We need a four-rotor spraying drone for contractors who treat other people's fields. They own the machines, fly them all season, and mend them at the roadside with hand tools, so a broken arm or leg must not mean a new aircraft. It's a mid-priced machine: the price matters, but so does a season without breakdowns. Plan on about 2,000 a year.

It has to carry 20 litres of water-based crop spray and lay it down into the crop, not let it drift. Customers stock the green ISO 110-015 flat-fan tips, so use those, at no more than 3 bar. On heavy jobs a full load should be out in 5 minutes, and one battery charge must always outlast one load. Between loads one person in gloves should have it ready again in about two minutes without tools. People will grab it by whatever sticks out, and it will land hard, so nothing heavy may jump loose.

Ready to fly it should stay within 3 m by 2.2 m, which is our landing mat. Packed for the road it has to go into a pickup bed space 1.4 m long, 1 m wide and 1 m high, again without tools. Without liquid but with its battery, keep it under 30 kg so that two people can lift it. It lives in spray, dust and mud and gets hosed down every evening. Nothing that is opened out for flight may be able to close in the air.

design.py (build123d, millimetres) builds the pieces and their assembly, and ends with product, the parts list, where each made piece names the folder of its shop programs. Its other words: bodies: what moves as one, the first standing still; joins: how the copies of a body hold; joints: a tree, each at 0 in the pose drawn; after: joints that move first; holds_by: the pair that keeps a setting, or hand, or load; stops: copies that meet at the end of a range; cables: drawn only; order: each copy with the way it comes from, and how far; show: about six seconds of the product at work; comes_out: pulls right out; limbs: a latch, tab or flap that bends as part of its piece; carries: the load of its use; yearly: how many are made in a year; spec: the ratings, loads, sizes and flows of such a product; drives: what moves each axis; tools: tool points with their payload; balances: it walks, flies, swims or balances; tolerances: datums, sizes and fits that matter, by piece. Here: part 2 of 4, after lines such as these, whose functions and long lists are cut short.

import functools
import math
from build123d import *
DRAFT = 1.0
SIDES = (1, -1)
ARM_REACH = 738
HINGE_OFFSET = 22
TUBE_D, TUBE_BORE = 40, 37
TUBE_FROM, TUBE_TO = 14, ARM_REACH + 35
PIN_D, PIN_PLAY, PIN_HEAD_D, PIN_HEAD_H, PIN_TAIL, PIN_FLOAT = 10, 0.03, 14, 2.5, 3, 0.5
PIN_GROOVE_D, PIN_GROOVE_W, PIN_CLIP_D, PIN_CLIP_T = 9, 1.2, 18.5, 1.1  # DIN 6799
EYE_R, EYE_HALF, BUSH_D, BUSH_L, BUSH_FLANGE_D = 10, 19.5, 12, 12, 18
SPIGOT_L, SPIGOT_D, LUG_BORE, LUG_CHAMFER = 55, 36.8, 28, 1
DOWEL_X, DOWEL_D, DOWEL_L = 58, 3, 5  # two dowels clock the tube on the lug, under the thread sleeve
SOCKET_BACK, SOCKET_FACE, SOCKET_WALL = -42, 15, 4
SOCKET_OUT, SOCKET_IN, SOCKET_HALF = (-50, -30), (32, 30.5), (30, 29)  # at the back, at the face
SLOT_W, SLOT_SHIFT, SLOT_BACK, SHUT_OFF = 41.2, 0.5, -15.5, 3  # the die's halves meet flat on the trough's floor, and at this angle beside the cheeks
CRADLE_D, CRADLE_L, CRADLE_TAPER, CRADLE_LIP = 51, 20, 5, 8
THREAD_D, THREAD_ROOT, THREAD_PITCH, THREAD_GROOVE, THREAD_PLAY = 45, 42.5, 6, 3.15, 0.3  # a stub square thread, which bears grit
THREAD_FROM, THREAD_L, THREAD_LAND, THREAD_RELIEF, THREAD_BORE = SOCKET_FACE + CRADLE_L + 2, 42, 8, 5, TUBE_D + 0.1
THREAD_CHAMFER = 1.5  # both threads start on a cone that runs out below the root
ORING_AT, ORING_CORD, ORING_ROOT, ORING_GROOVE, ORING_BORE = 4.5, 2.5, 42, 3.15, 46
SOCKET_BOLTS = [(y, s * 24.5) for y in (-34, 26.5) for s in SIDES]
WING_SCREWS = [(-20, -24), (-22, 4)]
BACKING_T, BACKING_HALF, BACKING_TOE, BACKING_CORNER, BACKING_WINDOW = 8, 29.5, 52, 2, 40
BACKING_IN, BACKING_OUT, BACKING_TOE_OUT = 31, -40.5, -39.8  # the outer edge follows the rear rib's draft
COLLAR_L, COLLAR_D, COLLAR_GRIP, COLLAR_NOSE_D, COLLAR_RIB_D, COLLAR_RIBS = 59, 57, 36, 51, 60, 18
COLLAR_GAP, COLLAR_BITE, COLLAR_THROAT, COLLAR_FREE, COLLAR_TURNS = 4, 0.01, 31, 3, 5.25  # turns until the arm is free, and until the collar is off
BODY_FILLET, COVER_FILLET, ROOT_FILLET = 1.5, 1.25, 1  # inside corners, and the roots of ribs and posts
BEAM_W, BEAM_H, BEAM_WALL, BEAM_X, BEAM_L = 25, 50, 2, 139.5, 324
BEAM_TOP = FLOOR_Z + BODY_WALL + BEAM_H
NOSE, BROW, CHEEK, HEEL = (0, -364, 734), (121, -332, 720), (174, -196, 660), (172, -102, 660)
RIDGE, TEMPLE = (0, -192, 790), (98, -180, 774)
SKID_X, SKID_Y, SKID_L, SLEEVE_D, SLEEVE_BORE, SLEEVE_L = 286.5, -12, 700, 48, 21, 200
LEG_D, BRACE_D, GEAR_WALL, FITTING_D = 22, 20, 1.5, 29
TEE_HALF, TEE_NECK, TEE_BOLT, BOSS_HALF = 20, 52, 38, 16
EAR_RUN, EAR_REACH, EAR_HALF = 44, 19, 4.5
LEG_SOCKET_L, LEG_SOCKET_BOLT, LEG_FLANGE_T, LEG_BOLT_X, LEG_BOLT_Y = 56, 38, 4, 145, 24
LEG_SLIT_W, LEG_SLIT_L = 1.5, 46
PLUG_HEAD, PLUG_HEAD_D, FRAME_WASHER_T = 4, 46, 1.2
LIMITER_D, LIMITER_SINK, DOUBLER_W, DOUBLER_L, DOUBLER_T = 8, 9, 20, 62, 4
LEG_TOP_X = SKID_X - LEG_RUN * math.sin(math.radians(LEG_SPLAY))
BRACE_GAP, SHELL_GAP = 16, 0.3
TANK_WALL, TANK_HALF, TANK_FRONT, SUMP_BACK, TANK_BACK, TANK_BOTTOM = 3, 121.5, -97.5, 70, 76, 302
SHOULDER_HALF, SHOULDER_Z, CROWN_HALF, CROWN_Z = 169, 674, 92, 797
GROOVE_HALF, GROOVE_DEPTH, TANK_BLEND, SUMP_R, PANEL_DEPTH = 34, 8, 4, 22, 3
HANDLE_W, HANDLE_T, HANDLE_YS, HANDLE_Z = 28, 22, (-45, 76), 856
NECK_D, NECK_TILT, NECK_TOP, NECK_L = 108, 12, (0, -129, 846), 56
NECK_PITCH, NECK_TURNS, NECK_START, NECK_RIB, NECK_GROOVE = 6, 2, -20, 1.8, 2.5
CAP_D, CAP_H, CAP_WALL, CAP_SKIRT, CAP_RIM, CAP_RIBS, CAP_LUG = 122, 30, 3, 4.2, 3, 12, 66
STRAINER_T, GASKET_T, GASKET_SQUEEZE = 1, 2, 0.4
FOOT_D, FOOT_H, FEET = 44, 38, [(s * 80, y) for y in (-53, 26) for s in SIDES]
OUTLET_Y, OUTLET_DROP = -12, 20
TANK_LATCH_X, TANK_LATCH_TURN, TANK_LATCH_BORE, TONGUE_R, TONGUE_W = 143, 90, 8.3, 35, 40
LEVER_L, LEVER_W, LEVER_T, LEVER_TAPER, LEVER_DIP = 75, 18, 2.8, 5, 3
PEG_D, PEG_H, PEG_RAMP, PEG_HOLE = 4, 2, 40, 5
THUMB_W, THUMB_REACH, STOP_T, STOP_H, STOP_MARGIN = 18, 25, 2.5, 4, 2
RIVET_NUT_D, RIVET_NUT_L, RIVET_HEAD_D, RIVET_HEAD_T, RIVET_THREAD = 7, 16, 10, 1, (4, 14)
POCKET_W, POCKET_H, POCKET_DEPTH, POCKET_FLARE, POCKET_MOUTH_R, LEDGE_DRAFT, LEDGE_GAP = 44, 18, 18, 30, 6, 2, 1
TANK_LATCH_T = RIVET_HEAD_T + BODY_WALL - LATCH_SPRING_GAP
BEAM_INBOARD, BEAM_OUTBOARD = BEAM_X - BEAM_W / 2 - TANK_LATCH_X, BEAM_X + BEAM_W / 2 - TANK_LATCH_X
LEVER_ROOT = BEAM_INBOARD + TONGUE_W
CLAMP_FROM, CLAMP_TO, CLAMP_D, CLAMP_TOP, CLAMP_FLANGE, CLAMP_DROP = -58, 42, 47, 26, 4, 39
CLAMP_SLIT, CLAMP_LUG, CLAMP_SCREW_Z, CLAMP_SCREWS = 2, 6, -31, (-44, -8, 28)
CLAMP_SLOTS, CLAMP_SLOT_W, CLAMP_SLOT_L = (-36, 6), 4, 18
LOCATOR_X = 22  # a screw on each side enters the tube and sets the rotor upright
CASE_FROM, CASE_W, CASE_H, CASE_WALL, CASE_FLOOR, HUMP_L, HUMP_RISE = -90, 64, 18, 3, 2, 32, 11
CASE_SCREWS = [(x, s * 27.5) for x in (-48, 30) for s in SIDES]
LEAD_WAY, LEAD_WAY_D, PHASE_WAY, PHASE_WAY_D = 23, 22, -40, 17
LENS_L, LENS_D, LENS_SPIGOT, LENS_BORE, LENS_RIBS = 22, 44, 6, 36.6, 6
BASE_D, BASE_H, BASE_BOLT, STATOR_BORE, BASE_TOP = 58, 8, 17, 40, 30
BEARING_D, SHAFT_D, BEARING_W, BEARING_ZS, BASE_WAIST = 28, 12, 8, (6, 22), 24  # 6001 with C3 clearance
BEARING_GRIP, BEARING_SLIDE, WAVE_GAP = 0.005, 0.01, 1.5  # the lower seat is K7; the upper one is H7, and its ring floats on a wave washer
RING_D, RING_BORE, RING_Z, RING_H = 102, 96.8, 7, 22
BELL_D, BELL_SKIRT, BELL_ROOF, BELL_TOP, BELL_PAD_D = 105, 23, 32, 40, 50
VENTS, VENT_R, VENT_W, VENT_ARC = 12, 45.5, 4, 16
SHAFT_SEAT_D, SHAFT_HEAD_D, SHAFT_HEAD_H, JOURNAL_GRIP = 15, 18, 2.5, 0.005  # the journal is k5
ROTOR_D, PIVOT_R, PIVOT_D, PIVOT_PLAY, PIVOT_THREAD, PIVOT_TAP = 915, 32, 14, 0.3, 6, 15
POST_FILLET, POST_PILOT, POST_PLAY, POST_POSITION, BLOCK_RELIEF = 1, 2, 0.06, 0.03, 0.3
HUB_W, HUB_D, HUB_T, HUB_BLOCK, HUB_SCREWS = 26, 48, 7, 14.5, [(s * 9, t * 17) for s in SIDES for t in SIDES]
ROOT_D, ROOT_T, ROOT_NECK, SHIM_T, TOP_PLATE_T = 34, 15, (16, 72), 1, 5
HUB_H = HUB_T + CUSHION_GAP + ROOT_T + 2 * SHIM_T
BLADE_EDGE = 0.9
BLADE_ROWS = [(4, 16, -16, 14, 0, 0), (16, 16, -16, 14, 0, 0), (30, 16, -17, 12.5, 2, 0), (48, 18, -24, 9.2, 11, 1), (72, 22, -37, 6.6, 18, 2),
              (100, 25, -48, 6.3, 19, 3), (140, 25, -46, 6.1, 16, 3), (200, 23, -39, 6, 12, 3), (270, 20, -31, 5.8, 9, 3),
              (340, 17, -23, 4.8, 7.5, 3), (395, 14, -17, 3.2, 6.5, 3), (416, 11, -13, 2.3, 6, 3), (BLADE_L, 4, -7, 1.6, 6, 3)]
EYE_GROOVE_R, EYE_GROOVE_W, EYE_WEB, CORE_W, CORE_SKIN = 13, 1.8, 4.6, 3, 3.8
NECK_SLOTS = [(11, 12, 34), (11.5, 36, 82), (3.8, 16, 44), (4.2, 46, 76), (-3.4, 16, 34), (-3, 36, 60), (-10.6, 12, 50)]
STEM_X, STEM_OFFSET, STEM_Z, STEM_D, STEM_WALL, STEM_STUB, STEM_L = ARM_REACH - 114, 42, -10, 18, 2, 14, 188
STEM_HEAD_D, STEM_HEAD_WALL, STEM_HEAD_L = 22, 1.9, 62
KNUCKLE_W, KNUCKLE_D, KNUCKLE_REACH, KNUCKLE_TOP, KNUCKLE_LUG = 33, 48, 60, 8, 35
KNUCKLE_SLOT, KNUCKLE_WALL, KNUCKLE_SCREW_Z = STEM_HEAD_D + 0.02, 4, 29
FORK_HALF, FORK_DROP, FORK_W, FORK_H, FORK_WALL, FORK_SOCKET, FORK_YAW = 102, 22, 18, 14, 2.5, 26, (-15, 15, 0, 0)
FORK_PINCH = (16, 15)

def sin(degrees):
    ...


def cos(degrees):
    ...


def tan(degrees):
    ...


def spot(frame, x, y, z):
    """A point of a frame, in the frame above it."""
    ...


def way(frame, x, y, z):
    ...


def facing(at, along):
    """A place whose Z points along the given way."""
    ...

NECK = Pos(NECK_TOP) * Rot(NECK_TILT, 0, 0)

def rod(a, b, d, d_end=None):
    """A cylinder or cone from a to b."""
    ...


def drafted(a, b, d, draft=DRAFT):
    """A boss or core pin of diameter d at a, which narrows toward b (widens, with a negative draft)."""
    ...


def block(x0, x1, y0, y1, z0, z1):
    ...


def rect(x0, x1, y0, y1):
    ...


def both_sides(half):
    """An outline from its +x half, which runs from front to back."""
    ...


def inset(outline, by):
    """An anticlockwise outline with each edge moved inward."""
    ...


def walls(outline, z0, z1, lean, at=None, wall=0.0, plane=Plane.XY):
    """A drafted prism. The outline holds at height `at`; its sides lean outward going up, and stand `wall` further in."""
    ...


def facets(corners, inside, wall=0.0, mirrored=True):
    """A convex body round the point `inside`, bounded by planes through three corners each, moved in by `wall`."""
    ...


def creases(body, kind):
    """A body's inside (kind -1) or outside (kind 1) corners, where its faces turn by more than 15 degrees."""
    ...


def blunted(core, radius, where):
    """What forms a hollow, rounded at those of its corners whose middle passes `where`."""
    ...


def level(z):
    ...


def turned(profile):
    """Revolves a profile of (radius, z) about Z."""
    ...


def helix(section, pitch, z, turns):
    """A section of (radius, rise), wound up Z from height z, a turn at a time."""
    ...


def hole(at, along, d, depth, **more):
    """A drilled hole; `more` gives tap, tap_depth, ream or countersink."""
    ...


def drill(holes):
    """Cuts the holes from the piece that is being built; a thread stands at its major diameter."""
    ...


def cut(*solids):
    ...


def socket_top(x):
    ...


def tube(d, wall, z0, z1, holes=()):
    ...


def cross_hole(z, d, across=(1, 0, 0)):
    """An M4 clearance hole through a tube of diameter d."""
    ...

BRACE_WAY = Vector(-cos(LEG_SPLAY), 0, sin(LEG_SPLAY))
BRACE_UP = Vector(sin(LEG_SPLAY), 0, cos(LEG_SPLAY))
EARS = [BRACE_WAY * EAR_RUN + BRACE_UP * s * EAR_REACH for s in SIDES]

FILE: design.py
def make_skid_sleeve():
    return tube(SLEEVE_D, (SLEEVE_D - SLEEVE_BORE) / 2, 0, SLEEVE_L)


def make_skid_plug():
    r, bore = PLUG_HEAD_D / 2, LEG_D / 2 - GEAR_WALL
    with BuildPart() as part:
        add(turned([(0, PLUG_HEAD - 1.5), (6, PLUG_HEAD - 1.5), (8, PLUG_HEAD), (r - 2.5, PLUG_HEAD), (r, 1.5), (r, 0),
                    (bore + 0.2, 0), (bore + 0.2, -13), (bore - 1, -15), (6.5, -15), (6, -0.5), (0, -0.5)]))
    return part.part


def tee_troughs(reach):
    return [rod((0, -reach, 0), (0, reach, 0), LEG_D), rod((0, 0, 0), (0, 0, reach), LEG_D)]


def make_skid_tee():
    """One of two like shells, on the +X side. The skid runs along Y, the leg up Z; the cross bolts draw the shells on both."""
    with BuildPart() as part:
        for along, start, end, d in ((Vector(0, 1, 0), -TEE_HALF, TEE_HALF, FITTING_D), (Vector(0, 0, 1), 0, TEE_NECK, FITTING_D - 0.4)):
            ends = walls(rect(start, end, -d, d), SHELL_GAP, d, -DRAFT, plane=Plane((0, 0, 0), x_dir=along, z_dir=(1, 0, 0)))
            add(rod(along * (start - 1), along * (end + 1), d) & ends)
        for z in (0, TEE_BOLT):
            add(drafted((6, 0, z), (BOSS_HALF, 0, z), 11, 2))
            cut(drafted((BOSS_HALF + 1, 0, z), (0, 0, z), 4.7, 0.5))
        for trough in tee_troughs(TEE_NECK + 1):
            cut(trough)
    return part.part


def make_brace_clamp():
    """One of two shells, on the +Y side. The leg runs along Z; the brace leaves it level, pinched between two ears and located by a pip."""
    across, pip = Vector(0, 1, 0), BRACE_WAY * TEE_BOLT
    with BuildPart() as part:
        for along, start, end, d in ((Vector(0, 0, 1), -TEE_HALF, TEE_HALF, FITTING_D), (BRACE_WAY, 0, TEE_NECK, FITTING_D - 2)):
            ends = walls(rect(start, end, -d, d), SHELL_GAP, d, -DRAFT, plane=Plane((0, 0, 0), x_dir=along, z_dir=across))
            add(rod(along * (start - 1), along * (end + 1), d) & ends)
        with BuildSketch(Plane(BRACE_WAY * EAR_RUN + across * SHELL_GAP, x_dir=BRACE_UP, z_dir=across)):
            SlotCenterToCenter(2 * EAR_REACH, 11)
        extrude(amount=EAR_HALF - SHELL_GAP, taper=2)
        add(drafted(across * 6, across * BOSS_HALF, 11, 2))
        cut(drafted(across * (BOSS_HALF + 1), (0, 0, 0), 4.7, 0.5), *[drafted(ear + across * EAR_HALF, ear, 4.6, 0.6) for ear in EARS])
        cut(rod((0, 0, -TEE_NECK), (0, 0, TEE_NECK), LEG_D), rod((0, 0, 0), BRACE_WAY * (TEE_NECK + 1), BRACE_D))
        add(drafted(pip + across * (BRACE_D / 2 + 0.5), pip + across * (BRACE_D / 2 - 2), 4.4, 2))
    return part.part


def make_brace_clamp_mirrored():
    with BuildPart() as part:
        add(make_brace_clamp())
        mirror(about=Plane.XZ, mode=Mode.REPLACE)
    return part.part


LEG_FLANGE = Plane((0, 0, 0), x_dir=-BRACE_WAY, z_dir=BRACE_UP)
LEG_SOCKET_HOLES = [hole((0, 0, -LEG_SOCKET_L), (0, 0, 1), LEG_D, LEG_SOCKET_L + 4), cross_hole(-LEG_SOCKET_BOLT, 2 * BOSS_HALF),
                    *[hole(LEG_FLANGE.from_local_coords((LEG_BOLT_X - LEG_TOP_X, s * LEG_BOLT_Y, 0)), -BRACE_UP, LIMITER_D, LEG_FLANGE_T + 0.5) for s in SIDES]]


def make_leg_socket(drilled=True):
    """The leg runs down Z, and the cross bolt draws the slit socket shut on it; the flange lies level under the body's floor."""
    outline = both_sides([(9, -33), (18, -16), (18, 16), (9, 33)])
    with BuildPart() as part:
        add(walls([(x - 2 * (abs(y) > 20) * 2, y) for x, y in outline], -LEG_FLANGE_T, 0, [2, 2, 2, DRAFT, 16, 16, 16, DRAFT], 0, plane=LEG_FLANGE))
        add(drafted((0, 0, -LEG_SOCKET_L), (0, 0, 6), FITTING_D - 0.6, -0.8))
        add(walls(rect(-BOSS_HALF, BOSS_HALF, -4.5, 4.5), -LEG_SOCKET_BOLT - 7, 6, 0.5, -LEG_SOCKET_BOLT))
        split(bisect_by=LEG_FLANGE, keep=Keep.BOTTOM)
        cut(drafted((0, 0, -LEG_SOCKET_L - 1), (0, 0, 4), LEG_D - 0.3, 0.6))  # cored from the mouth, like the slit
        cut(walls(rect(-LEG_SLIT_W / 2, LEG_SLIT_W / 2, -16, 16), -LEG_SOCKET_L - 1, LEG_SLIT_L - LEG_SOCKET_L, -0.6, LEG_SLIT_L - LEG_SOCKET_L))
        if drilled:
            drill(LEG_SOCKET_HOLES)
    return part.part


# ---------------------------------------------------------------- arm hinge

SOCKET_SEAT, CRADLE_END = Pos(SOCKET_BACK, 0, 0) * Rot(0, DRAFT, 0), SOCKET_FACE + CRADLE_L


def socket_holes(hand):
    holes = [hole((0, hand * HINGE_OFFSET, socket_top(0)), (0, 0, -1), PIN_D - 0.2, 2 * socket_top(0) + 3, ream=PIN_D)]
    holes += [hole(spot(SOCKET_SEAT, 0, hand * y, z), way(SOCKET_SEAT, 1, 0, 0), 4.2, 17, tap=5, tap_depth=14.5) for y, z in SOCKET_BOLTS]
    return holes + [hole((x, hand * y, socket_top(x)), (0, 0, -1), 2.5, 7, tap=3, tap_depth=5.5) for x, y in WING_SCREWS]


def socket_wedge(x0, x1, wall=0.0):
    """The socket's faceted ear between two stations."""
    rims = []
    for x in (x0, x1):
        t = (x - SOCKET_BACK) / (SOCKET_FACE - SOCKET_BACK)
        out, inner, half = (a + (b - a) * t for a, b in (SOCKET_OUT, SOCKET_IN, SOCKET_HALF))
        lower = [(out, 7 - half), (out + 7, -half), (inner - 3, -half), (inner, 3 - half)]
        rims.append(Wire.make_polygon([(x, y, z) for y, z in inset(lower + [(y, -z) for y, z in lower[::-1]], [wall] * 8)]))
    return Solid.make_loft(rims, ruled=True)


@functools.cache
def socket_room(stock=0.0):
    """What the die's core forms from the back, with `stock` on the bosses"""
    back = SOCKET_BACK - 3
    with BuildPart() as room:
        add(socket_wedge(back, SLOT_BACK, SOCKET_WALL))
        add(socket_wedge(back, SOCKET_FACE - SOCKET_WALL, SOCKET_WALL) & walls(rect(-70, 10, -50, 50), back, SOCKET_FACE, -SHUT_OFF, plane=Plane.YZ))
        cut(*[drafted((back - 1, y, z), (SOCKET_FACE, y, z), 8.8 + 2 * stock, -0.7) for y, z in SOCKET_BOLTS])
    return room.part


def socket_slot(x0, x1, width, draft=0.0):
    """The cradle's trough, open toward +Y."""
    with BuildPart() as slot:
        for x in (x0, x1):
            w = width - 2 * tan(draft) * (x1 - x)
            with BuildSketch(Plane.YZ.offset(x)):
                with Locations((30 + SLOT_SHIFT, 0)):
                    SlotCenterToCenter(60, w)
        loft(ruled=True)
    return slot.part


def make_arm_socket(cast=False):
    with BuildPart() as part:
        add(socket_wedge(SOCKET_BACK - 2, SOCKET_FACE))
        split(bisect_by=Plane(SOCKET_SEAT.position, z_dir=way(SOCKET_SEAT, 1, 0, 0)), keep=Keep.TOP)
        add(drafted((SOCKET_FACE, 0, 0), (CRADLE_END, 0, 0), CRADLE_D, CRADLE_TAPER))
        chamfer(part.faces().sort_by(Axis.X)[-1].edges(), 0.8)
        cut(walls(rect(CRADLE_LIP, CRADLE_D, -CRADLE_D, CRADLE_D), SOCKET_FACE, CRADLE_END + 1, DRAFT, plane=Plane.YZ))
        if cast:
            cut(socket_slot(SLOT_BACK, CRADLE_END + 1, SLOT_W - 0.5, 0.8), socket_room(0.04))
            cut(*[drafted(spot(SOCKET_SEAT, -1, y, z), spot(SOCKET_SEAT, 10, y, z), 3.8, 2) for y, z in SOCKET_BOLTS])
        else:
            cut(socket_slot(SLOT_BACK, CRADLE_END + 1, SLOT_W), socket_room())
            drill(socket_holes(1))
    return part.part


def make_arm_socket_mirrored(cast=False):
    with BuildPart() as part:
        add(make_arm_socket(cast))
        mirror(about=Plane.XZ, mode=Mode.REPLACE)
    return part.part


BACKING_HOLES = [hole((y, z, BACKING_T), (0, 0, -1), 5.5, BACKING_T + 1) for y, z in SOCKET_BOLTS]


def make_backing_plate(drilled=True):
    """Carries the pull of the socket's screws to the root of the front girder, or by its toe down along the rear rib"""
    with BuildPart() as part:
        with BuildSketch() as plan:
            Polygon((BACKING_OUT, -BACKING_HALF), (BACKING_IN, -BACKING_HALF), (BACKING_IN, BACKING_HALF), (BACKING_TOE_OUT, BACKING_TOE), align=None)
            fillet(plan.vertices(), BACKING_CORNER)
            Circle(BACKING_WINDOW / 2, mode=Mode.SUBTRACT)
        extrude(amount=BACKING_T)
        if drilled:
            drill(BACKING_HOLES)
    return part.part


LUG_HOLES = [hole((0, HINGE_OFFSET, EYE_HALF), (0, 0, -1), BUSH_D - 0.2, 2 * EYE_HALF + 3, ream=BUSH_D)]
LUG_HOLES += [hole((DOWEL_X, s * SPIGOT_D / 2, 0), (0, -s, 0), DOWEL_D - 0.1, DOWEL_L + 2, ream=DOWEL_D) for s in SIDES]
LUG_TIP = TUBE_FROM + SPIGOT_L


def lug_section():
    """The extruded section, across (y) and up (z)."""
    with BuildSketch() as section:
        Circle(EYE_HALF)
        Rectangle(HINGE_OFFSET + EYE_R, 2 * EYE_HALF, align=(Align.MIN, Align.CENTER))
        fillet(section.vertices().group_by(Axis.X)[-1], 1)
        Circle(LUG_BORE / 2, mode=Mode.SUBTRACT)
    return section.sketch


def make_root_lug():
    """The hinge block, on a spigot that is bonded into the tube; leads and hose pass through its bore."""
    with BuildPart() as part:
        extrude(Plane.YZ.offset(-EYE_R) * lug_section(), EYE_R + TUBE_FROM)
        with BuildSketch(Plane.YZ.offset(TUBE_FROM)):
            Circle(SPIGOT_D / 2)
            Circle(LUG_BORE / 2, mode=Mode.SUBTRACT)
        extrude(amount=SPIGOT_L)
        chamfer(part.faces().sort_by(Axis.X)[-1].edges(), LUG_CHAMFER)
        drill(LUG_HOLES)
    return part.part


PIN_SEAT = socket_top(-PIN_HEAD_D / 2)
PIN_GRIP = round(2 * PIN_SEAT + PIN_FLOAT, 1)
PIN_PROFILE = [(0, PIN_HEAD_H), (PIN_HEAD_D / 2 - 0.5, PIN_HEAD_H), (PIN_HEAD_D / 2, PIN_HEAD_H - 0.5), (PIN_HEAD_D / 2, 0), ((PIN_D - PIN_PLAY) / 2, 0),
               ((PIN_D - PIN_PLAY) / 2, -PIN_GRIP), (PIN_GROOVE_D / 2, -PIN_GRIP), (PIN_GROOVE_D / 2, -PIN_GRIP - PIN_GROOVE_W),
               ((PIN_D - PIN_PLAY) / 2, -PIN_GRIP - PIN_GROOVE_W), ((PIN_D - PIN_PLAY) / 2, -PIN_GRIP - PIN_TAIL), (PIN_D / 2 - 0.6, -PIN_GRIP - PIN_TAIL - 0.6), (0, -PIN_GRIP - PIN_TAIL - 0.6)]


def make_hinge_pin():
    with BuildPart() as part:
        add(turned(PIN_PROFILE))
    return part.part


# Where each groove crosses +X. The collar's lies half a pitch from the sleeve's; the wedge pushes it out on to one flank, and the play lies behind.
SLEEVE_START = THREAD_LAND + THREAD_RELIEF / 2
COLLAR_START = THREAD_FROM + SLEEVE_START - THREAD_PITCH / 2 - SOCKET_FACE - COLLAR_GAP + THREAD_PLAY / 3


def thread_groove(d0, d1, z, turns):
    for turn in helix(rect(d0 / 2, d1 / 2, -THREAD_GROOVE / 2, THREAD_GROOVE / 2), THREAD_PITCH, z, turns):
        cut(turn)


def make_thread_sleeve():
    """Bonded on the tube: a land with the O-ring's groove, a run-out, and the thread"""
    r, bore, root, start = THREAD_D / 2, THREAD_BORE / 2, ORING_ROOT / 2, THREAD_LAND + THREAD_RELIEF
    with BuildPart() as part:
        add(turned([(bore + 0.4, 0), (r - 1, 0), (r, 1), (r, THREAD_LAND), (root, THREAD_LAND), (root, start), (r, start + THREAD_CHAMFER),
                    (r, THREAD_L - THREAD_CHAMFER), (r - THREAD_CHAMFER, THREAD_L), (bore + 0.4, THREAD_L), (bore, THREAD_L - 0.4), (bore, 0.4)]))
        cut(turned(rect(root, r + 1, ORING_AT - ORING_GROOVE / 2, ORING_AT + ORING_GROOVE / 2)))
        thread_groove(THREAD_ROOT, THREAD_D + 1, SLEEVE_START, 6)
    return part.part


THREAD_MINOR, THREAD_MAJOR = THREAD_ROOT + THREAD_PLAY, THREAD_D + THREAD_PLAY
COLLAR_STEP = CRADLE_L  # as far beyond the cradle's end as the mouth stands off the socket
COLLAR_SHOULDER = COLLAR_THROAT - 2


def make_lock_collar(moulded=False):
    """Z runs out along the arm from the collar's mouth."""
    mouth, nose = CRADLE_D / 2 - COLLAR_GAP * tan(CRADLE_TAPER) - COLLAR_BITE, COLLAR_NOSE_D / 2
    cone = [(mouth + 0.6, 0), (mouth - 0.6 * tan(CRADLE_TAPER), 0.6), (mouth - COLLAR_STEP * tan(CRADLE_TAPER), COLLAR_STEP)]
    land = [(ORING_BORE / 2, COLLAR_STEP + 0.6), (ORING_BORE / 2 - 0.08, COLLAR_SHOULDER)]
    minor = THREAD_MINOR / 2
    bore = [(minor - 0.1, COLLAR_THROAT), (minor - 0.4, COLLAR_L)] if moulded else [(minor, COLLAR_THROAT), (minor, COLLAR_L - THREAD_CHAMFER), (minor + THREAD_CHAMFER, COLLAR_L)]
    with BuildPart() as part:
        add(turned([(0, 0), (COLLAR_D / 2, 0), (COLLAR_D / 2 - 1.5, COLLAR_SHOULDER), (nose, COLLAR_SHOULDER + 4), (nose - 0.4, COLLAR_L - 1), (nose - 1.4, COLLAR_L), (0, COLLAR_L)]))
        with PolarLocations(0, COLLAR_RIBS):
            add(walls(rect(nose - 2, COLLAR_RIB_D / 2, -2, 2), 0, COLLAR_GRIP, -DRAFT))
        cut(turned([(0, 0), *cone, *land, *bore, (0, COLLAR_L)]))
        if not moulded:
            thread_groove(THREAD_MINOR - 1, THREAD_MAJOR, COLLAR_START, 7)
    return part.part


# ---------------------------------------------------------------- pod

def clamp_section():
    """The extruded section, across (y) and up (z); the slit is sawn afterwards."""
    with BuildSketch() as section:
        Circle(CLAMP_D / 2)
        with Locations((0, CLAMP_TOP - CLAMP_FLANGE / 2)):
            Rectangle(CASE_W, CLAMP_FLANGE)
        with Locations((0, CLAMP_TOP - 6)):
            Rectangle(30, 10)
        with Locations((0, 10 - CLAMP_DROP)):
            RectangleRounded(CLAMP_SLIT + 2 * CLAMP_LUG, 20, 1.5)
        Circle(TUBE_D / 2, mode=Mode.SUBTRACT)
    return section.sketch


CLAMP_HALF = CLAMP_SLIT / 2 + CLAMP_LUG
# Each M4 screw draws the near lug, from +Y, toward the tapped far one.
CLAMP_HOLES = [*[hole((x, CLAMP_HALF, CLAMP_SCREW_Z), (0, -1, 0), 3.3, 2 * CLAMP_HALF + 4, tap=4, tap_depth=2 * CLAMP_HALF + 2) for x in CLAMP_SCREWS],
               *[hole((x, CLAMP_HALF, CLAMP_SCREW_Z), (0, -1, 0), 4.5, CLAMP_LUG + 0.1) for x in CLAMP_SCREWS],
               *[hole((x, y, CLAMP_TOP), (0, 0, -1), 4.5, CLAMP_FLANGE + 1) for x, y in CASE_SCREWS],
               *[hole((LOCATOR_X, s * CLAMP_D / 2, 0), (0, -s, 0), 3.3, 9, tap=4, tap_depth=7) for s in SIDES],
               hole((LEAD_WAY, 0, CLAMP_TOP), (0, 0, -1), LEAD_WAY_D, 11)]


def make_pod_clamp():
    with BuildPart() as part:
        extrude(Plane.YZ.offset(CLAMP_FROM) * clamp_section(), CLAMP_TO - CLAMP_FROM)
        with BuildSketch(Plane.XZ):
            with Locations(*[(x, 0) for x in CLAMP_SLOTS]):
                SlotOverall(CLAMP_SLOT_L, CLAMP_SLOT_W, rotation=90)
        extrude(amount=CLAMP_D, both=True, mode=Mode.SUBTRACT)
        cut(block(CLAMP_FROM, CLAMP_TO, -CLAMP_SLIT / 2, CLAMP_SLIT / 2, -CLAMP_DROP, 0))
        drill(CLAMP_HOLES)
    return part.part


def make_case_floor():
    with BuildPart() as part:
        with BuildSketch():
            with Locations(((CASE_FROM + CLAMP_TO) / 2, 0)):
                RectangleRounded(CLAMP_TO - CASE_FROM, CASE_W, 7)
            with Locations(*CASE_SCREWS):
                Circle(2.25, mode=Mode.SUBTRACT)
            with Locations((LEAD_WAY, 0)):
                Circle(LEAD_WAY_D / 2, mode=Mode.SUBTRACT)
        extrude(amount=CASE_FLOOR)
    return part.part


MOTOR_SCREWS = [(s * BASE_BOLT, t * BASE_BOLT) for s in SIDES for t in SIDES]

CASE_HOLES = [hole((x, y, 0), (0, 0, 1), 3.3, 13.5, tap=4, tap_depth=11.5) for x, y in CASE_SCREWS]


@functools.cache
def case_skin(wall=0.0):
    """A flat box with a hump for the controller's capacitors."""
    with BuildPart() as body:
        for x0, x1, w, h, edge in ((CASE_FROM, CLAMP_TO, CASE_W, CASE_H, 1.5), (CASE_FROM + 2, CASE_FROM + HUMP_L + 2, CASE_W - 5, CASE_H + HUMP_RISE, 5.5)):
            with BuildSketch() as plan:
                with Locations(((x0 + x1) / 2, 0)):
                    RectangleRounded(x1 - x0 - 2 * wall, w - 2 * wall, 8 - wall)
            box = extrude(plan.sketch, h - wall, taper=2, mode=Mode.PRIVATE)
            add(box.fillet(max(edge - wall, 1), box.edges().group_by(Axis.Z)[-1]))
    return body.part


def case_room():
    return case_skin(CASE_WALL).cut(*[drafted((x, y, -1), (x, y, CASE_H), 8.4, -2) for x, y in CASE_SCREWS])


def make_controller_case(drilled=True):
    with BuildPart() as part:
        add(case_skin())
        cut(case_room())
        cut(*[rod((x, y, CASE_H - 5), (x, y, CASE_H + 1), 4.5) for x, y in MOTOR_SCREWS], rod((PHASE_WAY, 0, CASE_H - 5), (PHASE_WAY, 0, CASE_H + 1), PHASE_WAY_D))
        if drilled:
            drill(CASE_HOLES)
    return part.part


def make_lamp_lens():
    """Z runs out along the arm; the spigot is gripped by the pod's clamp."""
    r, bore = LENS_D / 2, LENS_BORE / 2
    with BuildPart() as part:
        add(turned([(0, -LENS_SPIGOT), (TUBE_D / 2 - 0.4, -LENS_SPIGOT), (TUBE_D / 2 - 0.05, -LENS_SPIGOT + 1), (TUBE_D / 2, 0), (r, 0),
                    (r - 0.6, LENS_L - 5), (r - 4, LENS_L - 1), (r - 10, LENS_L), (0, LENS_L)]))
        with PolarLocations(0, LENS_RIBS, start_angle=30):
            add(walls(rect(r - 2, r + 4.5, -1.5, 1.5), 0, LENS_L - 6, [-DRAFT, -6, -DRAFT, -DRAFT]))
        cut(turned([(0, -LENS_SPIGOT), (bore, -LENS_SPIGOT), (bore - 0.4, LENS_L - 6.5), (r - 5.5, LENS_L - 3.8), (r - 10, LENS_L - 3), (0, LENS_L - 3)]))
    return part.part


BASE_HOLES = [hole((x, y, 0), (0, 0, 1), 3.3, BASE_H + 2.5, tap=4, tap_depth=BASE_H + 1.5) for x, y in MOTOR_SCREWS]
BASE_SEAT = STATOR_BORE / 2 - 0.025
BASE_LOW, BASE_HIGH = BEARING_ZS[0] + BEARING_W, BEARING_ZS[1] - WAVE_GAP
LOW_SEAT, HIGH_SEAT = (BEARING_D - BEARING_GRIP) / 2, (BEARING_D + BEARING_SLIDE) / 2
BASE_OUTSIDE = [(BASE_SEAT - 0.5, BASE_TOP), (BASE_SEAT, BASE_TOP - 0.5), (BASE_SEAT, BASE_H), (BASE_D / 2, BASE_H), (BASE_D / 2, 0)]


def make_motor_base():
    """Carries the stator outside and both bearings inside; the lower one takes the thrust"""
    waist = BASE_WAIST / 2
    with BuildPart() as part:
        add(turned([*BASE_OUTSIDE, (LOW_SEAT + 0.5, 0), (LOW_SEAT, 0.5), (LOW_SEAT, BASE_LOW), (waist, BASE_LOW),
                    (waist, BASE_HIGH), (HIGH_SEAT, BASE_HIGH), (HIGH_SEAT, BASE_TOP - 0.5), (HIGH_SEAT + 0.5, BASE_TOP)]))
        drill(BASE_HOLES)
    return part.part


RING_SEAT = RING_D / 2 + 0.025
BELL_OUTSIDE = [(BELL_PAD_D / 2, BELL_TOP), (BELL_PAD_D / 2 + 1.5, BELL_TOP - 1.5), (38, BELL_TOP - 1.5), (42, BELL_TOP - 2.5), (BELL_D / 2, 31), (BELL_D / 2, BELL_SKIRT)]
BELL_INSIDE = [(RING_SEAT, BELL_SKIRT), (RING_SEAT, RING_Z + RING_H), (RING_D / 2 - 2.5, RING_Z + RING_H), (44, BELL_ROOF)]


def vent_ends(k):
    return [(VENT_R * cos(a), VENT_R * sin(a)) for a in (360 / VENTS * k - VENT_ARC / 2, 360 / VENTS * k + VENT_ARC / 2)]


def make_rotor_bell():
    with BuildPart() as part:
        add(turned([*BELL_OUTSIDE, *BELL_INSIDE, (SHAFT_SEAT_D / 2, BELL_ROOF), (SHAFT_SEAT_D / 2, BELL_TOP)]))
        with BuildSketch(Plane.XY.offset(BELL_TOP)):
            with PolarLocations(0, VENTS):
                SlotArc(Edge.make_circle(VENT_R, start_angle=-VENT_ARC / 2, end_angle=VENT_ARC / 2), VENT_W)
        extrude(amount=RING_Z + RING_H - BELL_TOP, mode=Mode.SUBTRACT)
        with Locations(*[(x, y, BELL_TOP) for x, y in HUB_SCREWS]):
            Hole(2, 12)
    return part.part


SHAFT_END, SHAFT_SEAT, SHAFT_JOURNAL = BEARING_ZS[0] + 0.3, SHAFT_SEAT_D / 2 + 0.02, (SHAFT_D + JOURNAL_GRIP) / 2
SHAFT_OUTSIDE = [(SHAFT_JOURNAL - 0.5, SHAFT_END), (SHAFT_JOURNAL, SHAFT_END + 0.5), (SHAFT_JOURNAL, BASE_TOP), (SHAFT_SEAT - 0.4, BASE_TOP), (SHAFT_SEAT, BASE_TOP + 0.8),
                 (SHAFT_SEAT, BELL_TOP), (SHAFT_HEAD_D / 2 - 0.025, BELL_TOP), (SHAFT_HEAD_D / 2 - 0.025, BELL_TOP + SHAFT_HEAD_H)]
SHAFT_HOLES = [hole((0, 0, SHAFT_END), (0, 0, 1), 5, 16, tap=6, tap_depth=13)]


def make_motor_shaft():
    """Its head carries the thrust and centres the propeller hub"""
    with BuildPart() as part:
        add(turned([(0, SHAFT_END), *SHAFT_OUTSIDE, (0, BELL_TOP + SHAFT_HEAD_H)]))
        drill(SHAFT_HOLES)
    return part.part


SPACER_D, SPACER_BORE, SPACER_L = 16, 12.2, BEARING_ZS[1] - BEARING_ZS[0] - BEARING_W


def make_bearing_spacer():
    return tube(SPACER_D, (SPACER_D - SPACER_BORE) / 2, 0, SPACER_L)


# ---------------------------------------------------------------- propeller

POST_R, POST_TOP = (PIVOT_D - POST_PLAY) / 2, HUB_H + POST_PILOT


def hub_outline():
    with BuildSketch() as outline:
        SlotCenterToCenter(2 * PIVOT_R, HUB_W)
        Circle(HUB_D / 2)
        fillet([v for v in outline.vertices() if abs(abs(v.Y) - HUB_W / 2) < 0.01 and abs(v.X) < HUB_D / 2], 5)
    return outline.sketch


def make_propeller_hub():
    """Each blade pulls 4.6 kN on its post, whose head pilots and seats the top plate; the middle block stays clear of the plate, and stops the folded blades."""
    with BuildPart() as part:
        extrude(hub_outline(), HUB_T)
        with BuildSketch(Plane.XY.offset(HUB_T)):
            Rectangle(2 * HUB_BLOCK, HUB_W)
        extrude(amount=HUB_H - BLOCK_RELIEF - HUB_T)
        with BuildSketch(Plane.XY.offset(HUB_T)):
            with GridLocations(2 * PIVOT_R, 0, 2, 1):
                Circle(POST_R)
        extrude(amount=POST_TOP - HUB_T)
        fillet(part.edges().filter_by(lambda edge: edge.is_closed).group_by(Axis.Z)[0], POST_FILLET)
        chamfer(part.edges().group_by(Axis.Z)[-1], 0.3)
        Hole(SHAFT_HEAD_D / 2, 2 * HUB_H)
        with Locations(*HUB_SCREWS):
            Hole(2.25, 2 * HUB_H)
        drill([hole((s * PIVOT_R, 0, POST_TOP), (0, 0, -1), 5, POST_TOP + 1, tap=PIVOT_THREAD, tap_depth=PIVOT_TAP) for s in SIDES])
    return part.part


def make_hub_top_plate():
    """Ties the two posts, whose heads fit its counterbores."""
    with BuildPart() as part:
        with BuildSketch():
            SlotCenterToCenter(2 * PIVOT_R, HUB_W)
            Circle(4, mode=Mode.SUBTRACT)
            with GridLocations(2 * PIVOT_R, 0, 2, 1):
                Circle(PIVOT_THREAD / 2 + 0.15, mode=Mode.SUBTRACT)
            with GridLocations(30, 0, 2, 1):
                SlotOverall(12, 8, mode=Mode.SUBTRACT)
        extrude(amount=TOP_PLATE_T)
        with BuildSketch():
            with GridLocations(2 * PIVOT_R, 0, 2, 1):
                Circle(PIVOT_D / 2)
        extrude(amount=POST_PILOT, mode=Mode.SUBTRACT)
    return part.part


def chord_height(row, y):
    return row[5] + y * tan(row[4])


def blade_section(row):
    """A cambered aerofoil with a narrow land on each edge; toward the root it fills out to a rounded bar.
    Its thickness lies well forward, which keeps flutter above 5000 rpm."""
    x, lead, trail, thick, angle, _ = row
    blunt = min(max((ROOT_NECK[1] - x) / (ROOT_NECK[1] - ROOT_NECK[0]), 0), 1)
    steps = [0, 20, 40, 62, 90, 118, 140, 160, 180]
    faces = []
    for side in SIDES:
        points = []
        for t in ((1 - cos(step)) / 2 for step in steps):
            y = lead + (trail - lead) * t
            belly = ((1 - blunt) * 3.5 * math.sqrt(t) * (1 - t) ** 2 + blunt * math.sqrt(1 - (2 * t - 1) ** 4)) * (thick - BLADE_EDGE)
            camber = 0.14 * (lead - trail) * t * (1 - t) * min(angle / 6, 1)
            points.append(Vector(x, y, chord_height(row, y) + camber + side * (belly + BLADE_EDGE) / 2))
        faces.append(points)
    upper, lower = faces
    along = [(step / 180 + (1 - cos(step)) / 2) / 2 for step in steps]
    return Wire([Edge.make_spline(upper, parameters=along), Edge.make_line(upper[-1], lower[-1]), Edge.make_spline(lower, parameters=along), Edge.make_line(lower[0], upper[0])])


@functools.cache
def make_blade_ccw():
    """The pivot is at the origin, the blade runs along X and leads with +Y."""
    with BuildPart() as part:
        add([drafted((0, 0, 0), (0, 0, s * ROOT_T / 2), ROOT_D) for s in SIDES])
        aerofoil = Solid.make_loft([blade_section(row) for row in BLADE_ROWS])
        add(aerofoil)
        inner, outer, ease = EYE_GROOVE_R - EYE_GROOVE_W / 2, EYE_GROOVE_R + EYE_GROOVE_W / 2, ROOT_T * tan(DRAFT)
        cut(*[turned([(inner, s * EYE_WEB / 2), (outer, s * EYE_WEB / 2), (outer + ease, s * ROOT_T), (inner - ease, s * ROOT_T)]) for s in SIDES])
        under_skin = aerofoil.moved(Pos(0, 0, -CORE_SKIN))
        for y, x0, x1 in NECK_SLOTS:
            with BuildSketch(Plane.XY.offset(-ROOT_T / 2 - 1), mode=Mode.PRIVATE) as slot:
                with Locations(((x0 + x1) / 2, y)):
                    SlotOverall(x1 - x0, CORE_W)
            cut(extrude(slot.sketch, ROOT_T + 2, taper=DRAFT, mode=Mode.PRIVATE) & under_skin)
        cut(*[drafted((0, 0, 0), (0, 0, s * ROOT_T), PIVOT_D + PIVOT_PLAY, -0.6) for s in SIDES])
    return part.part


def make_blade_cw():
    with BuildPart() as part:
        add(make_blade_ccw())
        mirror(about=Plane.XZ, mode=Mode.REPLACE)
    return part.part


# ---------------------------------------------------------------- nozzle fork

KNUCKLE_HALF = CLAMP_SLIT / 2 + KNUCKLE_WALL
KNUCKLE_HOLES = [hole((0, KNUCKLE_HALF, KNUCKLE_SCREW_Z), (0, -1, 0), 4.5, 2 * KNUCKLE_HALF + 2), hole((KNUCKLE_W / 2, -STEM_OFFSET, STEM_Z), (-1, 0, 0), 4.5, KNUCKLE_W + 2)]
LEDGE_Y, LEDGE_Z = STEM_HEAD_D / 2 - STEM_OFFSET, STEM_Z - STEM_HEAD_D / 2


def knuckle_gap():
    """The room between the cheeks. Its ledge stops the hanging stem with its edge, and the raised stem's stub with its top."""
    over = walls(rect(-KNUCKLE_SLOT / 2, KNUCKLE_SLOT / 2, LEDGE_Z, KNUCKLE_TOP + 2), 0, 120, 0.5, -LEDGE_Y, plane=Plane.XZ)
    before = walls(rect(-KNUCKLE_SLOT / 2, KNUCKLE_SLOT / 2, LEDGE_Z - 8, 0), -LEDGE_Y, 120, 0.5, plane=Plane.XZ)
    return over.fuse(before).cut(*[drafted((0, 0, 0), (s * KNUCKLE_W, 0, 0), KNUCKLE_D) for s in SIDES])


def make_stem_clamp(drilled=True):
    """Grips the arm; the stem hangs beside it and swings up outward before the arms cross."""
    low = LEDGE_Z - KNUCKLE_WALL
    cheek = [(-KNUCKLE_REACH, -16), (7 - KNUCKLE_REACH, low), (-22, low), (-9, low + 3), (-9, KNUCKLE_TOP), (10 - KNUCKLE_REACH, KNUCKLE_TOP), (-KNUCKLE_REACH, -4)]
    lug = [(-KNUCKLE_HALF, TUBE_D / 2 - 2), (KNUCKLE_HALF, TUBE_D / 2 - 2), (KNUCKLE_HALF, KNUCKLE_LUG), (-KNUCKLE_HALF, KNUCKLE_LUG)]
    with BuildPart() as part:
        for s in SIDES:
            add([drafted((0, 0, 0), (s * KNUCKLE_W / 2, 0, 0), KNUCKLE_D), walls(cheek, 0, s * KNUCKLE_W / 2, -0.6 * s, plane=Plane.YZ), walls(lug, 0, s * 8, -0.6 * s, plane=Plane.YZ)])
        cut(knuckle_gap())
        for s in SIDES:
            cut(drafted((0, 0, 0), (s * KNUCKLE_W, 0, 0), TUBE_D, -0.7), walls(rect(-CLAMP_SLIT / 2, CLAMP_SLIT / 2, 0, 2 * KNUCKLE_LUG), 0, s * KNUCKLE_W, 0.6 * s, plane=Plane.YZ))
        if drilled:
            drill(KNUCKLE_HOLES)
    return part.part


STEM_HOLES, STEM_HEAD_HOLES = [cross_hole(0, STEM_D)], [cross_hole(0, STEM_HEAD_D)]


def make_nozzle_stem():
    return tube(STEM_D, STEM_WALL, STEM_STUB - STEM_L, STEM_STUB, STEM_HOLES)


def make_stem_head():
    """Bonded over the stem's top, where the cheeks squeeze it."""
    return tube(STEM_HEAD_D, STEM_HEAD_WALL, STEM_STUB - STEM_HEAD_L, STEM_STUB, STEM_HEAD_HOLES)


FORK_HOLES = [hole((FORK_PINCH[0], 5, FORK_PINCH[1]), (0, -1, 0), 3.4, 12), hole((0, 0, FORK_SOCKET), (0, 0, -1), STEM_D, FORK_SOCKET)]
EYE_TOP, EYE_BOTTOM = -FORK_DROP - 1, -FORK_DROP - FORK_H - 3
FORK_EAVE = [(-FORK_HALF + 12, EYE_BOTTOM), (-14, -FORK_H - 2), (14, -FORK_H - 2), (FORK_HALF - 12, EYE_BOTTOM)]


def make_nozzle_fork(drilled=True):
    """Two channel limbs with an eye each; the stem's end stands on z = 0 in a slit socket."""
    ridge = [(-FORK_HALF + 10, EYE_TOP), (-9, 0), (9, 0), (FORK_HALF - 10, EYE_TOP)]

    def limbs(wall):
        side = [(-FORK_HALF, EYE_BOTTOM), *FORK_EAVE, (FORK_HALF, EYE_BOTTOM), (FORK_HALF, EYE_TOP), *ridge[::-1], (-FORK_HALF, EYE_TOP)]
        slab = Solid.extrude(Face(Wire.make_polygon([(x, -FORK_W, z - wall) for x, z in side])), (0, 2 * FORK_W, 0))
        return slab & walls(rect(-FORK_HALF, FORK_HALF, -FORK_W / 2, FORK_W / 2), EYE_BOTTOM - 5, 1, -DRAFT, EYE_BOTTOM, wall)

    with BuildPart() as part:
        add(limbs(0))
        add(drafted((0, 0, -FORK_H - 2), (0, 0, FORK_SOCKET), STEM_D + 7.5, 0.6))
        add(walls(rect(8, FORK_PINCH[0] + 5, -5, 5), -4, FORK_SOCKET - 4, -0.5, FORK_PINCH[1]))
        fillet(creases(part.part, -1).filter_by_position(Axis.Z, -FORK_H, FORK_SOCKET), FORK_WALL / 2)
        add([drafted((s * FORK_HALF, 0, EYE_BOTTOM), (s * FORK_HALF, 0, EYE_TOP), FORK_W + 2) for s in SIDES])
        cut(*[drafted((s * FORK_HALF, 0, EYE_BOTTOM - 1), (s * FORK_HALF, 0, EYE_TOP + 1), 12.6, 0.6) for s in SIDES])
        channels = limbs(FORK_WALL).cut(*[drafted((x, 0, EYE_BOTTOM - 5), (x, 0, 0), d, -0.7) for x, d in ((-FORK_HALF, FORK_W), (0, STEM_D + 5), (FORK_HALF, FORK_W))])
        cut(*[blunted(channel, FORK_WALL / 2, lambda at: at.Z > -FORK_H - abs(at.X) / 4) for channel in channels.solids()])
        cut(drafted((0, 0, 0), (0, 0, FORK_SOCKET + 1), STEM_D - 0.8, -0.6), drafted((0, 0, -4), (0, 0, -FORK_H - 3), STEM_D, -DRAFT),
            drafted((0, 0, -5), (0, 0, 1), 12, -DRAFT))
        cut(walls(rect(8, 24, -1, 1), -2, FORK_SOCKET + 1, 0.5))
        if drilled:
            drill(FORK_HOLES)
    return part.part


# ---------------------------------------------------------------- tank

def rounded(corners, inside, radius, wall):
    """A faceted body with rounded edges, `wall` inside the given planes."""
    return facets(corners, inside, radius).offset_3d([], radius - wall, kind=Kind.ARC)


def blended(body, other, radius):
    """Two bodies joined, with a fillet in their seam."""
    both = body.fuse(other)
    return both.fillet(radius, new_edges(body, other, combined=both)).solid()


def latch_pockets(wall):
    """What forms a pocket in each side of the sump: a ledge for the latch's tongue, under a roof that drains"""
    ledge, back = BEAM_TOP - BEAM_H - TANK_LATCH_T - LEDGE_GAP, TANK_HALF - POCKET_DEPTH
    outline = rect(SKID_Y - POCKET_W / 2, SKID_Y + POCKET_W / 2, ledge, ledge + POCKET_H)
    core = walls(outline, back - wall, TANK_HALF + 2, [LEDGE_DRAFT, *[POCKET_FLARE] * 3], back, -wall, Plane.YZ)
    pocket = blunted(core, TANK_BLEND + wall, lambda at: at.X < TANK_HALF)
    return pocket, pocket.mirror(Plane.YZ)


def pocketed(sump, wall):
    pockets = latch_pockets(wall)
    body = sump.cut(*pockets).solid()
    return body.fillet(POCKET_MOUTH_R - wall, new_edges(sump, *pockets, combined=body))


@functools.cache
def tank_skin(wall=0.0):
    """A deep sump under faceted shoulders, with a hollow handle and the filler neck, untrimmed. It parts on x = 0."""
    ease = 100 * tan(DRAFT)
    back = (0, SUMP_BACK, 0), (0, SUMP_BACK, 1), (100, SUMP_BACK - ease, 0)
    sump = [back, level(SHOULDER_Z + 20), ((0, TANK_FRONT, 0), (0, TANK_FRONT, 1), (100, TANK_FRONT + ease, 0)),
            ((TANK_HALF, 0, 0), (TANK_HALF, 1, 0), (TANK_HALF, 0, 1)), ((0, 0, TANK_BOTTOM), (0, 1, TANK_BOTTOM), (100, 0, TANK_BOTTOM + ease))]
    rest = BEAM_X - BEAM_W / 2
    head = [((0, TANK_BACK + 1, 0), (0, TANK_BACK + 1, 1), (100, TANK_BACK + 1 - ease, 0)),
            ((rest, 0, BEAM_TOP), (rest, 1, BEAM_TOP), (rest + 100, 0, BEAM_TOP + ease / 2)),
            ((SHOULDER_HALF, -90, 0), (SHOULDER_HALF, -90, 1), (SHOULDER_HALF - 5, TANK_BACK, 0)),
            ((SHOULDER_HALF, -90, SHOULDER_Z), (SHOULDER_HALF - 5, TANK_BACK, SHOULDER_Z + 6), (CROWN_HALF, 0, CROWN_Z)),
            ((0, 0, CROWN_Z + 4), (0, 1, CROWN_Z + 4), (CROWN_HALF, 0, CROWN_Z)),
            ((0, -60, CROWN_Z + 4), (0, -190, RIDGE[2] + 4), (CROWN_HALF, -60, CROWN_Z - 4)),
            ((0, HEEL[1] + 3, HEEL[2]), (0, TEMPLE[1] + 3, TEMPLE[2]), (100, HEEL[1] + 3 + ease, HEEL[2]))]
    flank = Plane((SHOULDER_HALF, -90, SHOULDER_Z), x_dir=(-5, TANK_BACK + 90, 6),
                  z_dir=Vector(-5, TANK_BACK + 90, 6).cross(Vector(CROWN_HALF - SHOULDER_HALF, 90, CROWN_Z - SHOULDER_Z)))
    dent = walls([(6, 24), (140, 24), (140, 112), (-46, 112)], -PANEL_DEPTH - wall, 2, 68, -PANEL_DEPTH, -wall, plane=flank)
    with BuildLine(Plane.YZ) as grip:
        FilletPolyline((HANDLE_YS[0], CROWN_Z - 12), (HANDLE_YS[0], HANDLE_Z), (HANDLE_YS[1], HANDLE_Z), (HANDLE_YS[1], CROWN_Z + 14), (HANDLE_YS[1] - 36, CROWN_Z - 32), radius=20)
    path = grip.wire()
    oval = Edge.make_ellipse(HANDLE_W / 2 - wall, HANDLE_T / 2 - wall, Plane(path @ 0, x_dir=(1, 0, 0), z_dir=path % 0))
    handle = Solid.sweep(Face(Wire([oval])), path)
    neck = rod(spot(NECK, 0, 0, -NECK_L - 12), spot(NECK, 0, 0, NECK_L), NECK_D - 2 * wall)
    shell = rounded(head, (0, 0, 700), 9, wall)
    for limb in (pocketed(rounded(sump, (0, 0, 500), SUMP_R, wall), wall), handle, neck):
        shell = blended(shell, limb, TANK_BLEND + wall)
    with BuildPart() as body:
        add(shell)
        cut(dent, dent.mirror(Plane.YZ))
        cut(walls(rect(-GROOVE_HALF + 20, GROOVE_HALF - 20, 200, BEAM_TOP - 30), -TANK_FRONT - GROOVE_DEPTH - wall, -TANK_FRONT + 2, 68,
                  -TANK_FRONT - GROOVE_DEPTH, -wall, plane=Plane.XZ))
    return body.part


TANK_HOLES = [hole((0, OUTLET_Y, TANK_BOTTOM), (0, 0, 1), 16, TANK_WALL + 2)]


def neck_thread():
    r, half = NECK_D / 2, NECK_GROOVE / 2
    return [turn.moved(NECK) for turn in helix([(r - 0.5, -half - 0.1), (r + NECK_RIB, 0.7 - half), (r + NECK_RIB, half - 0.7), (r - 0.5, half + 0.1)], NECK_PITCH, NECK_START, NECK_TURNS)]


def make_tank():
    with BuildPart() as part:
        add([tank_skin(), *neck_thread()])
        cut(tank_skin(TANK_WALL), rod(NECK_TOP, spot(NECK, 0, 0, 2 * NECK_L), NECK_D + 2))
        drill(TANK_HOLES)
    return part.part


def make_tank_foot():
    """A cup whose rim is welded under the tank."""
    r = FOOT_D / 2
    with BuildPart() as part:
        add(turned([(r, 0), (r - 0.8, 2 - FOOT_H), (r - 2.5, -FOOT_H), (0, -FOOT_H), (0, 3 - FOOT_H), (r - 3.8, 3 - FOOT_H), (r - 3, 0)]))
    return part.part


def make_tank_latch():
    """The rising tank presses the tongue against the beam. A thumb dips the lever, which frees the peg, and draws it outward;
    one rib stops it on the beam's side, shut and open"""
    outer, low, leaf, end = BEAM_OUTBOARD + STOP_T, -TANK_LATCH_T, LEVER_T - TANK_LATCH_T, LEVER_L + THUMB_W / 2
    stop = rect(BEAM_OUTBOARD, outer, BEAM_OUTBOARD, LEVER_ROOT - LEVER_TAPER - STOP_MARGIN)
    grip = inset(rect(THUMB_REACH - STOP_T - 2 * STOP_MARGIN, THUMB_REACH, end - THUMB_W, end), [STOP_MARGIN] * 4)
    ramp = Plane((-PEG_D / 2, 0, -0.5), z_dir=(-sin(PEG_RAMP), 0, cos(PEG_RAMP)))
    with BuildPart() as part:
        with BuildSketch(Plane.XY.offset(low)) as plan:
            Circle(TONGUE_R)
            Polygon(*rect(-2 * TONGUE_R, outer + 2 * STOP_MARGIN, BEAM_INBOARD, LEVER_ROOT), align=None, mode=Mode.INTERSECT)
            Rectangle(LEVER_W, LEVER_L, align=(Align.CENTER, Align.MIN))
            with Locations((-LEVER_W / 2, LEVER_L)):
                Rectangle(LEVER_W / 2 + THUMB_REACH, THUMB_W, align=(Align.MIN, Align.CENTER))
            fillet(plan.vertices(), 3)
        extrude(amount=TANK_LATCH_T, taper=DRAFT)
        with BuildSketch(Plane.YZ):
            Polygon((LEVER_ROOT - LEVER_TAPER, 0), (LEVER_ROOT, leaf), (end + 1, leaf), (end + 1, 1), align=None)
        extrude(amount=TONGUE_R, both=True, mode=Mode.SUBTRACT)
        add([walls(rib, z, z + STOP_H, -DRAFT) for rib, z in ((stop, 0), (grip, leaf))])
        fillet(creases(part.part, -1).filter_by(lambda edge: min(edge.center().X, edge.center().Y) > BEAM_OUTBOARD + 1), ROOT_FILLET)
        add(drafted((0, 0, leaf), (0, 0, PEG_H), PEG_D).split(ramp, Keep.BOTTOM).moved(Pos(0, LEVER_L)))
        cut(drafted((0, 0, low), (0, 0, 0), TANK_LATCH_BORE, -DRAFT), drafted((0, 0, -RIVET_HEAD_T - 0.3), (0, 0, 0), RIVET_HEAD_D + 1, -DRAFT))
    return part.part


STRAINER_Z = GASKET_T - GASKET_SQUEEZE  # its flange lies between two gaskets
CAP_SEAT = STRAINER_Z + STRAINER_T + GASKET_T - GASKET_SQUEEZE
VENT_D = 12


CAP_BORE, CAP_ROOT, CAP_RELIEF, CAP_CHAMFER = NECK_D + 1.4, NECK_D + 2 * NECK_RIB + 0.8, (-5.5, -1), 1.7


def make_filler_cap(moulded=False):
    """z = 0 is the rim of the neck."""
    r, top, low = CAP_BORE / 2, CAP_SEAT + CAP_WALL, CAP_SEAT + CAP_WALL - CAP_H
    with BuildPart() as part:
        add(turned([(r - 0.05 * moulded, low), (r + CAP_SKIRT, low), (r + CAP_SKIRT - 0.4, top + CAP_RIM - 1), (r + CAP_SKIRT - 1.4, top + CAP_RIM), (r, top + CAP_RIM), (r - 1, top),
                    (17, top), (16, top + CAP_RIM), (13, top + CAP_RIM), (12, top), (VENT_D / 2, top), (VENT_D / 2, CAP_SEAT),
                    (r - 0.4, CAP_SEAT), (r - 0.3, CAP_RELIEF[1])] + [(r, CAP_RELIEF[1])] * (not moulded)))
        with PolarLocations(0, CAP_RIBS):
            add(walls(rect(r + 1.5, CAP_D / 2, -3, 3), low, top, -2))
        add(walls(rect(-2, 2, -CAP_LUG, -r - 1.5), low, low + 9, [-25, -2, -2, -2]))
        with PolarLocations(0, 3, start_angle=90):
            add(walls(rect(15, r + 0.5, -1.6, 1.6), top - 1, top + CAP_RIM - 0.5, -5))
        if not moulded:  # a square groove with a relief and a chamfer at each end, turned after moulding
            for turn in helix(rect(r - 0.5, CAP_ROOT / 2, -NECK_GROOVE / 2, NECK_GROOVE / 2), NECK_PITCH, NECK_START - 2 * NECK_PITCH, NECK_TURNS + 3):
                cut(turn.split(Plane.XY.offset(CAP_RELIEF[1] - 0.2), Keep.BOTTOM))
            deep, (start, end) = r + CAP_CHAMFER, CAP_RELIEF
            cut(turned([(r - 1, start - CAP_CHAMFER - 1), (deep, start), (deep, end), (r - 1, end)]), turned([(r - 1, low), (deep, low), (r - 1, low + CAP_CHAMFER + 1)]))
    return part.part


def make_cap_gasket():
    return tube(CAP_BORE, 6, 0, GASKET_T)


def make_neck_gasket():
    """Stretched on the strainer, under its flange"""
    return tube(NECK_D - 0.6, 4, 0, GASKET_T)


# ---------------------------------------------------------------- bought parts

def ring(bore, d, z0, z1):
    return turned([(bore / 2, z0), (d / 2, z0), (d / 2, z1), (bore / 2, z1)])


def screw(d, length, head, key=None):
    """A screw with the given head profile and a hexagon socket, or a cross recess."""
    top = head[-1][1]
    with BuildPart() as part:
        point = (0.3, -length), (d / 2, 0.8 * d - length)
        add(turned([(0, -length), *(((d / 2 - 0.12 * d, -length), (d / 2, 0.12 * d - length)) if key else point), (d / 2, 0), *head, (0, top)]))
        with BuildSketch(Plane.XY.offset(top)):
            if key:
                RegularPolygon(key / 2, 6, major_radius=False)
            else:
                Rectangle(2.8, 0.7)
                Rectangle(0.7, 2.8)
        extrude(amount=-0.55 * top, mode=Mode.SUBTRACT)
    return part.part


def cap_screw(d, length):
    head, key = {3: (5.5, 2.5), 4: (7, 3), 5: (8.5, 4)}[d]
    return screw(d, length, [(head / 2, 0), (head / 2, 0.9 * d), (0.45 * head, d)], key)


def button_screw(d, length):
    head, key = {4: (7.6, 2.5), 6: (10.5, 4)}[d]
    return screw(d, length, [(head / 2, 0), (head / 2, 0.08 * d), (0.45 * head, 0.22 * d), (0.33 * head, 0.45 * d), (0.23 * head, 0.55 * d)], key)


def tapping_screw(length):
    return screw(2.9, length, [(2.75, 0), (2.75, 1.4), (1.8, 2.4)])


def lock_nut(d):
    flats, body, height = {3: (5.5, 2.4, 4), 4: (7, 3.2, 5), 5: (8, 4.7, 6.2)}[d]
    with BuildPart() as part:
        with BuildSketch():
            RegularPolygon(flats / 2, 6, major_radius=False)
        extrude(amount=body)
        add(rod((0, 0, body), (0, 0, height), 0.94 * flats, 0.8 * flats))
        Hole(d / 2, 2 * height)
    return part.part


def limiter(length):
    """A steel sleeve, pressed into nylon and flush with both faces, which bears a screw's preload"""
    return ring(5.4, LIMITER_D + 0.06, 0, length)


def large_washer():
    return ring(5.3, 15, 0, FRAME_WASHER_T)


def make_rivet_nut():
    """Its head lies under z = 0, and its closed end keeps the screw from the leads in the beam."""
    r, head = RIVET_NUT_D / 2 + 0.02, RIVET_HEAD_D / 2
    with BuildPart() as part:
        add(turned([(0, -RIVET_HEAD_T), (head, -RIVET_HEAD_T), (head, 0), (r, 0), (r, RIVET_NUT_L - 0.6), (r - 0.6, RIVET_NUT_L), (0, RIVET_NUT_L)]))
        cut(rod((0, 0, -RIVET_HEAD_T), (0, 0, RIVET_THREAD[0]), 5.4), rod((0, 0, 0), (0, 0, RIVET_THREAD[1]), 5))
    return part.part


def make_pin_clip():
    with BuildPart() as part:
        add(ring(PIN_GROOVE_D, PIN_CLIP_D, 0, PIN_CLIP_T))
        cut(block(0, PIN_CLIP_D, -3.8, 3.8, -1, 2))
    return part.part


def make_hinge_bush():
    with BuildPart() as part:
        add([ring(PIN_D + 0.02, BUSH_D + 0.04, 1 - BUSH_L, 0), ring(PIN_D + 0.02, BUSH_FLANGE_D, 0, 1)])
    return part.part


HOSE_EXIT, HOSE_HOLE = [(STEM_X - 120, 0, -6.5), (STEM_X - 92, 0, -34.5)], 11
HOSE_WAY = facing(HOSE_EXIT[0], Vector(HOSE_EXIT[1]) - Vector(HOSE_EXIT[0]))


def make_arm_tube():
    """Its holes are drilled in one jig, so that lug and pod are clocked alike; the slot lets the leads up into the pod."""
    with BuildPart() as part:
        add(rod((TUBE_FROM, 0, 0), (TUBE_TO, 0, 0), TUBE_D))
        cut(rod((0, 0, 0), (TUBE_TO + 1, 0, 0), TUBE_BORE), rod(*HOSE_EXIT, HOSE_HOLE))
        cut(*[rod((x, -TUBE_D, 0), (x, TUBE_D, 0), d) for x, d in ((DOWEL_X, DOWEL_D), (ARM_REACH + LOCATOR_X, 4.05))])
        with BuildSketch():
            with Locations((TUBE_TO, 0)):
                SlotCenterToCenter(2 * (TUBE_TO - ARM_REACH - LEAD_WAY), LEAD_WAY_D)
        extrude(amount=TUBE_D, mode=Mode.SUBTRACT)
    return part.part


def make_dowel():
    with BuildPart() as part:
        Cylinder(DOWEL_D / 2, DOWEL_L, align=(Align.CENTER, Align.CENTER, Align.MIN))
        chamfer(part.edges().filter_by(GeomType.CIRCLE), 0.3)
    return part.part


def make_collar_ring():
    with BuildPart() as part:
        Torus((ORING_ROOT + ORING_CORD) / 2, ORING_CORD / 2)
    return part.part


def make_wave_washer(bore=21, d=27, waves=3, gap=WAVE_GAP):
    """Waves of 0.3 strip, drawn 0.2 into what they press."""
    def section(angle):
        z = (gap + 0.2 - 0.3) * (1 - cos(waves * angle)) / 2
        return Wire.make_polygon([(r * cos(angle), r * sin(angle), z + h) for r, h in rect(bore / 2, d / 2, 0, 0.3)])

    with BuildPart() as part:
        with PolarLocations(0, waves):
            add(Solid.make_loft([section(angle) for angle in range(0, 360 // waves + 1, 10)]))
    return part.part
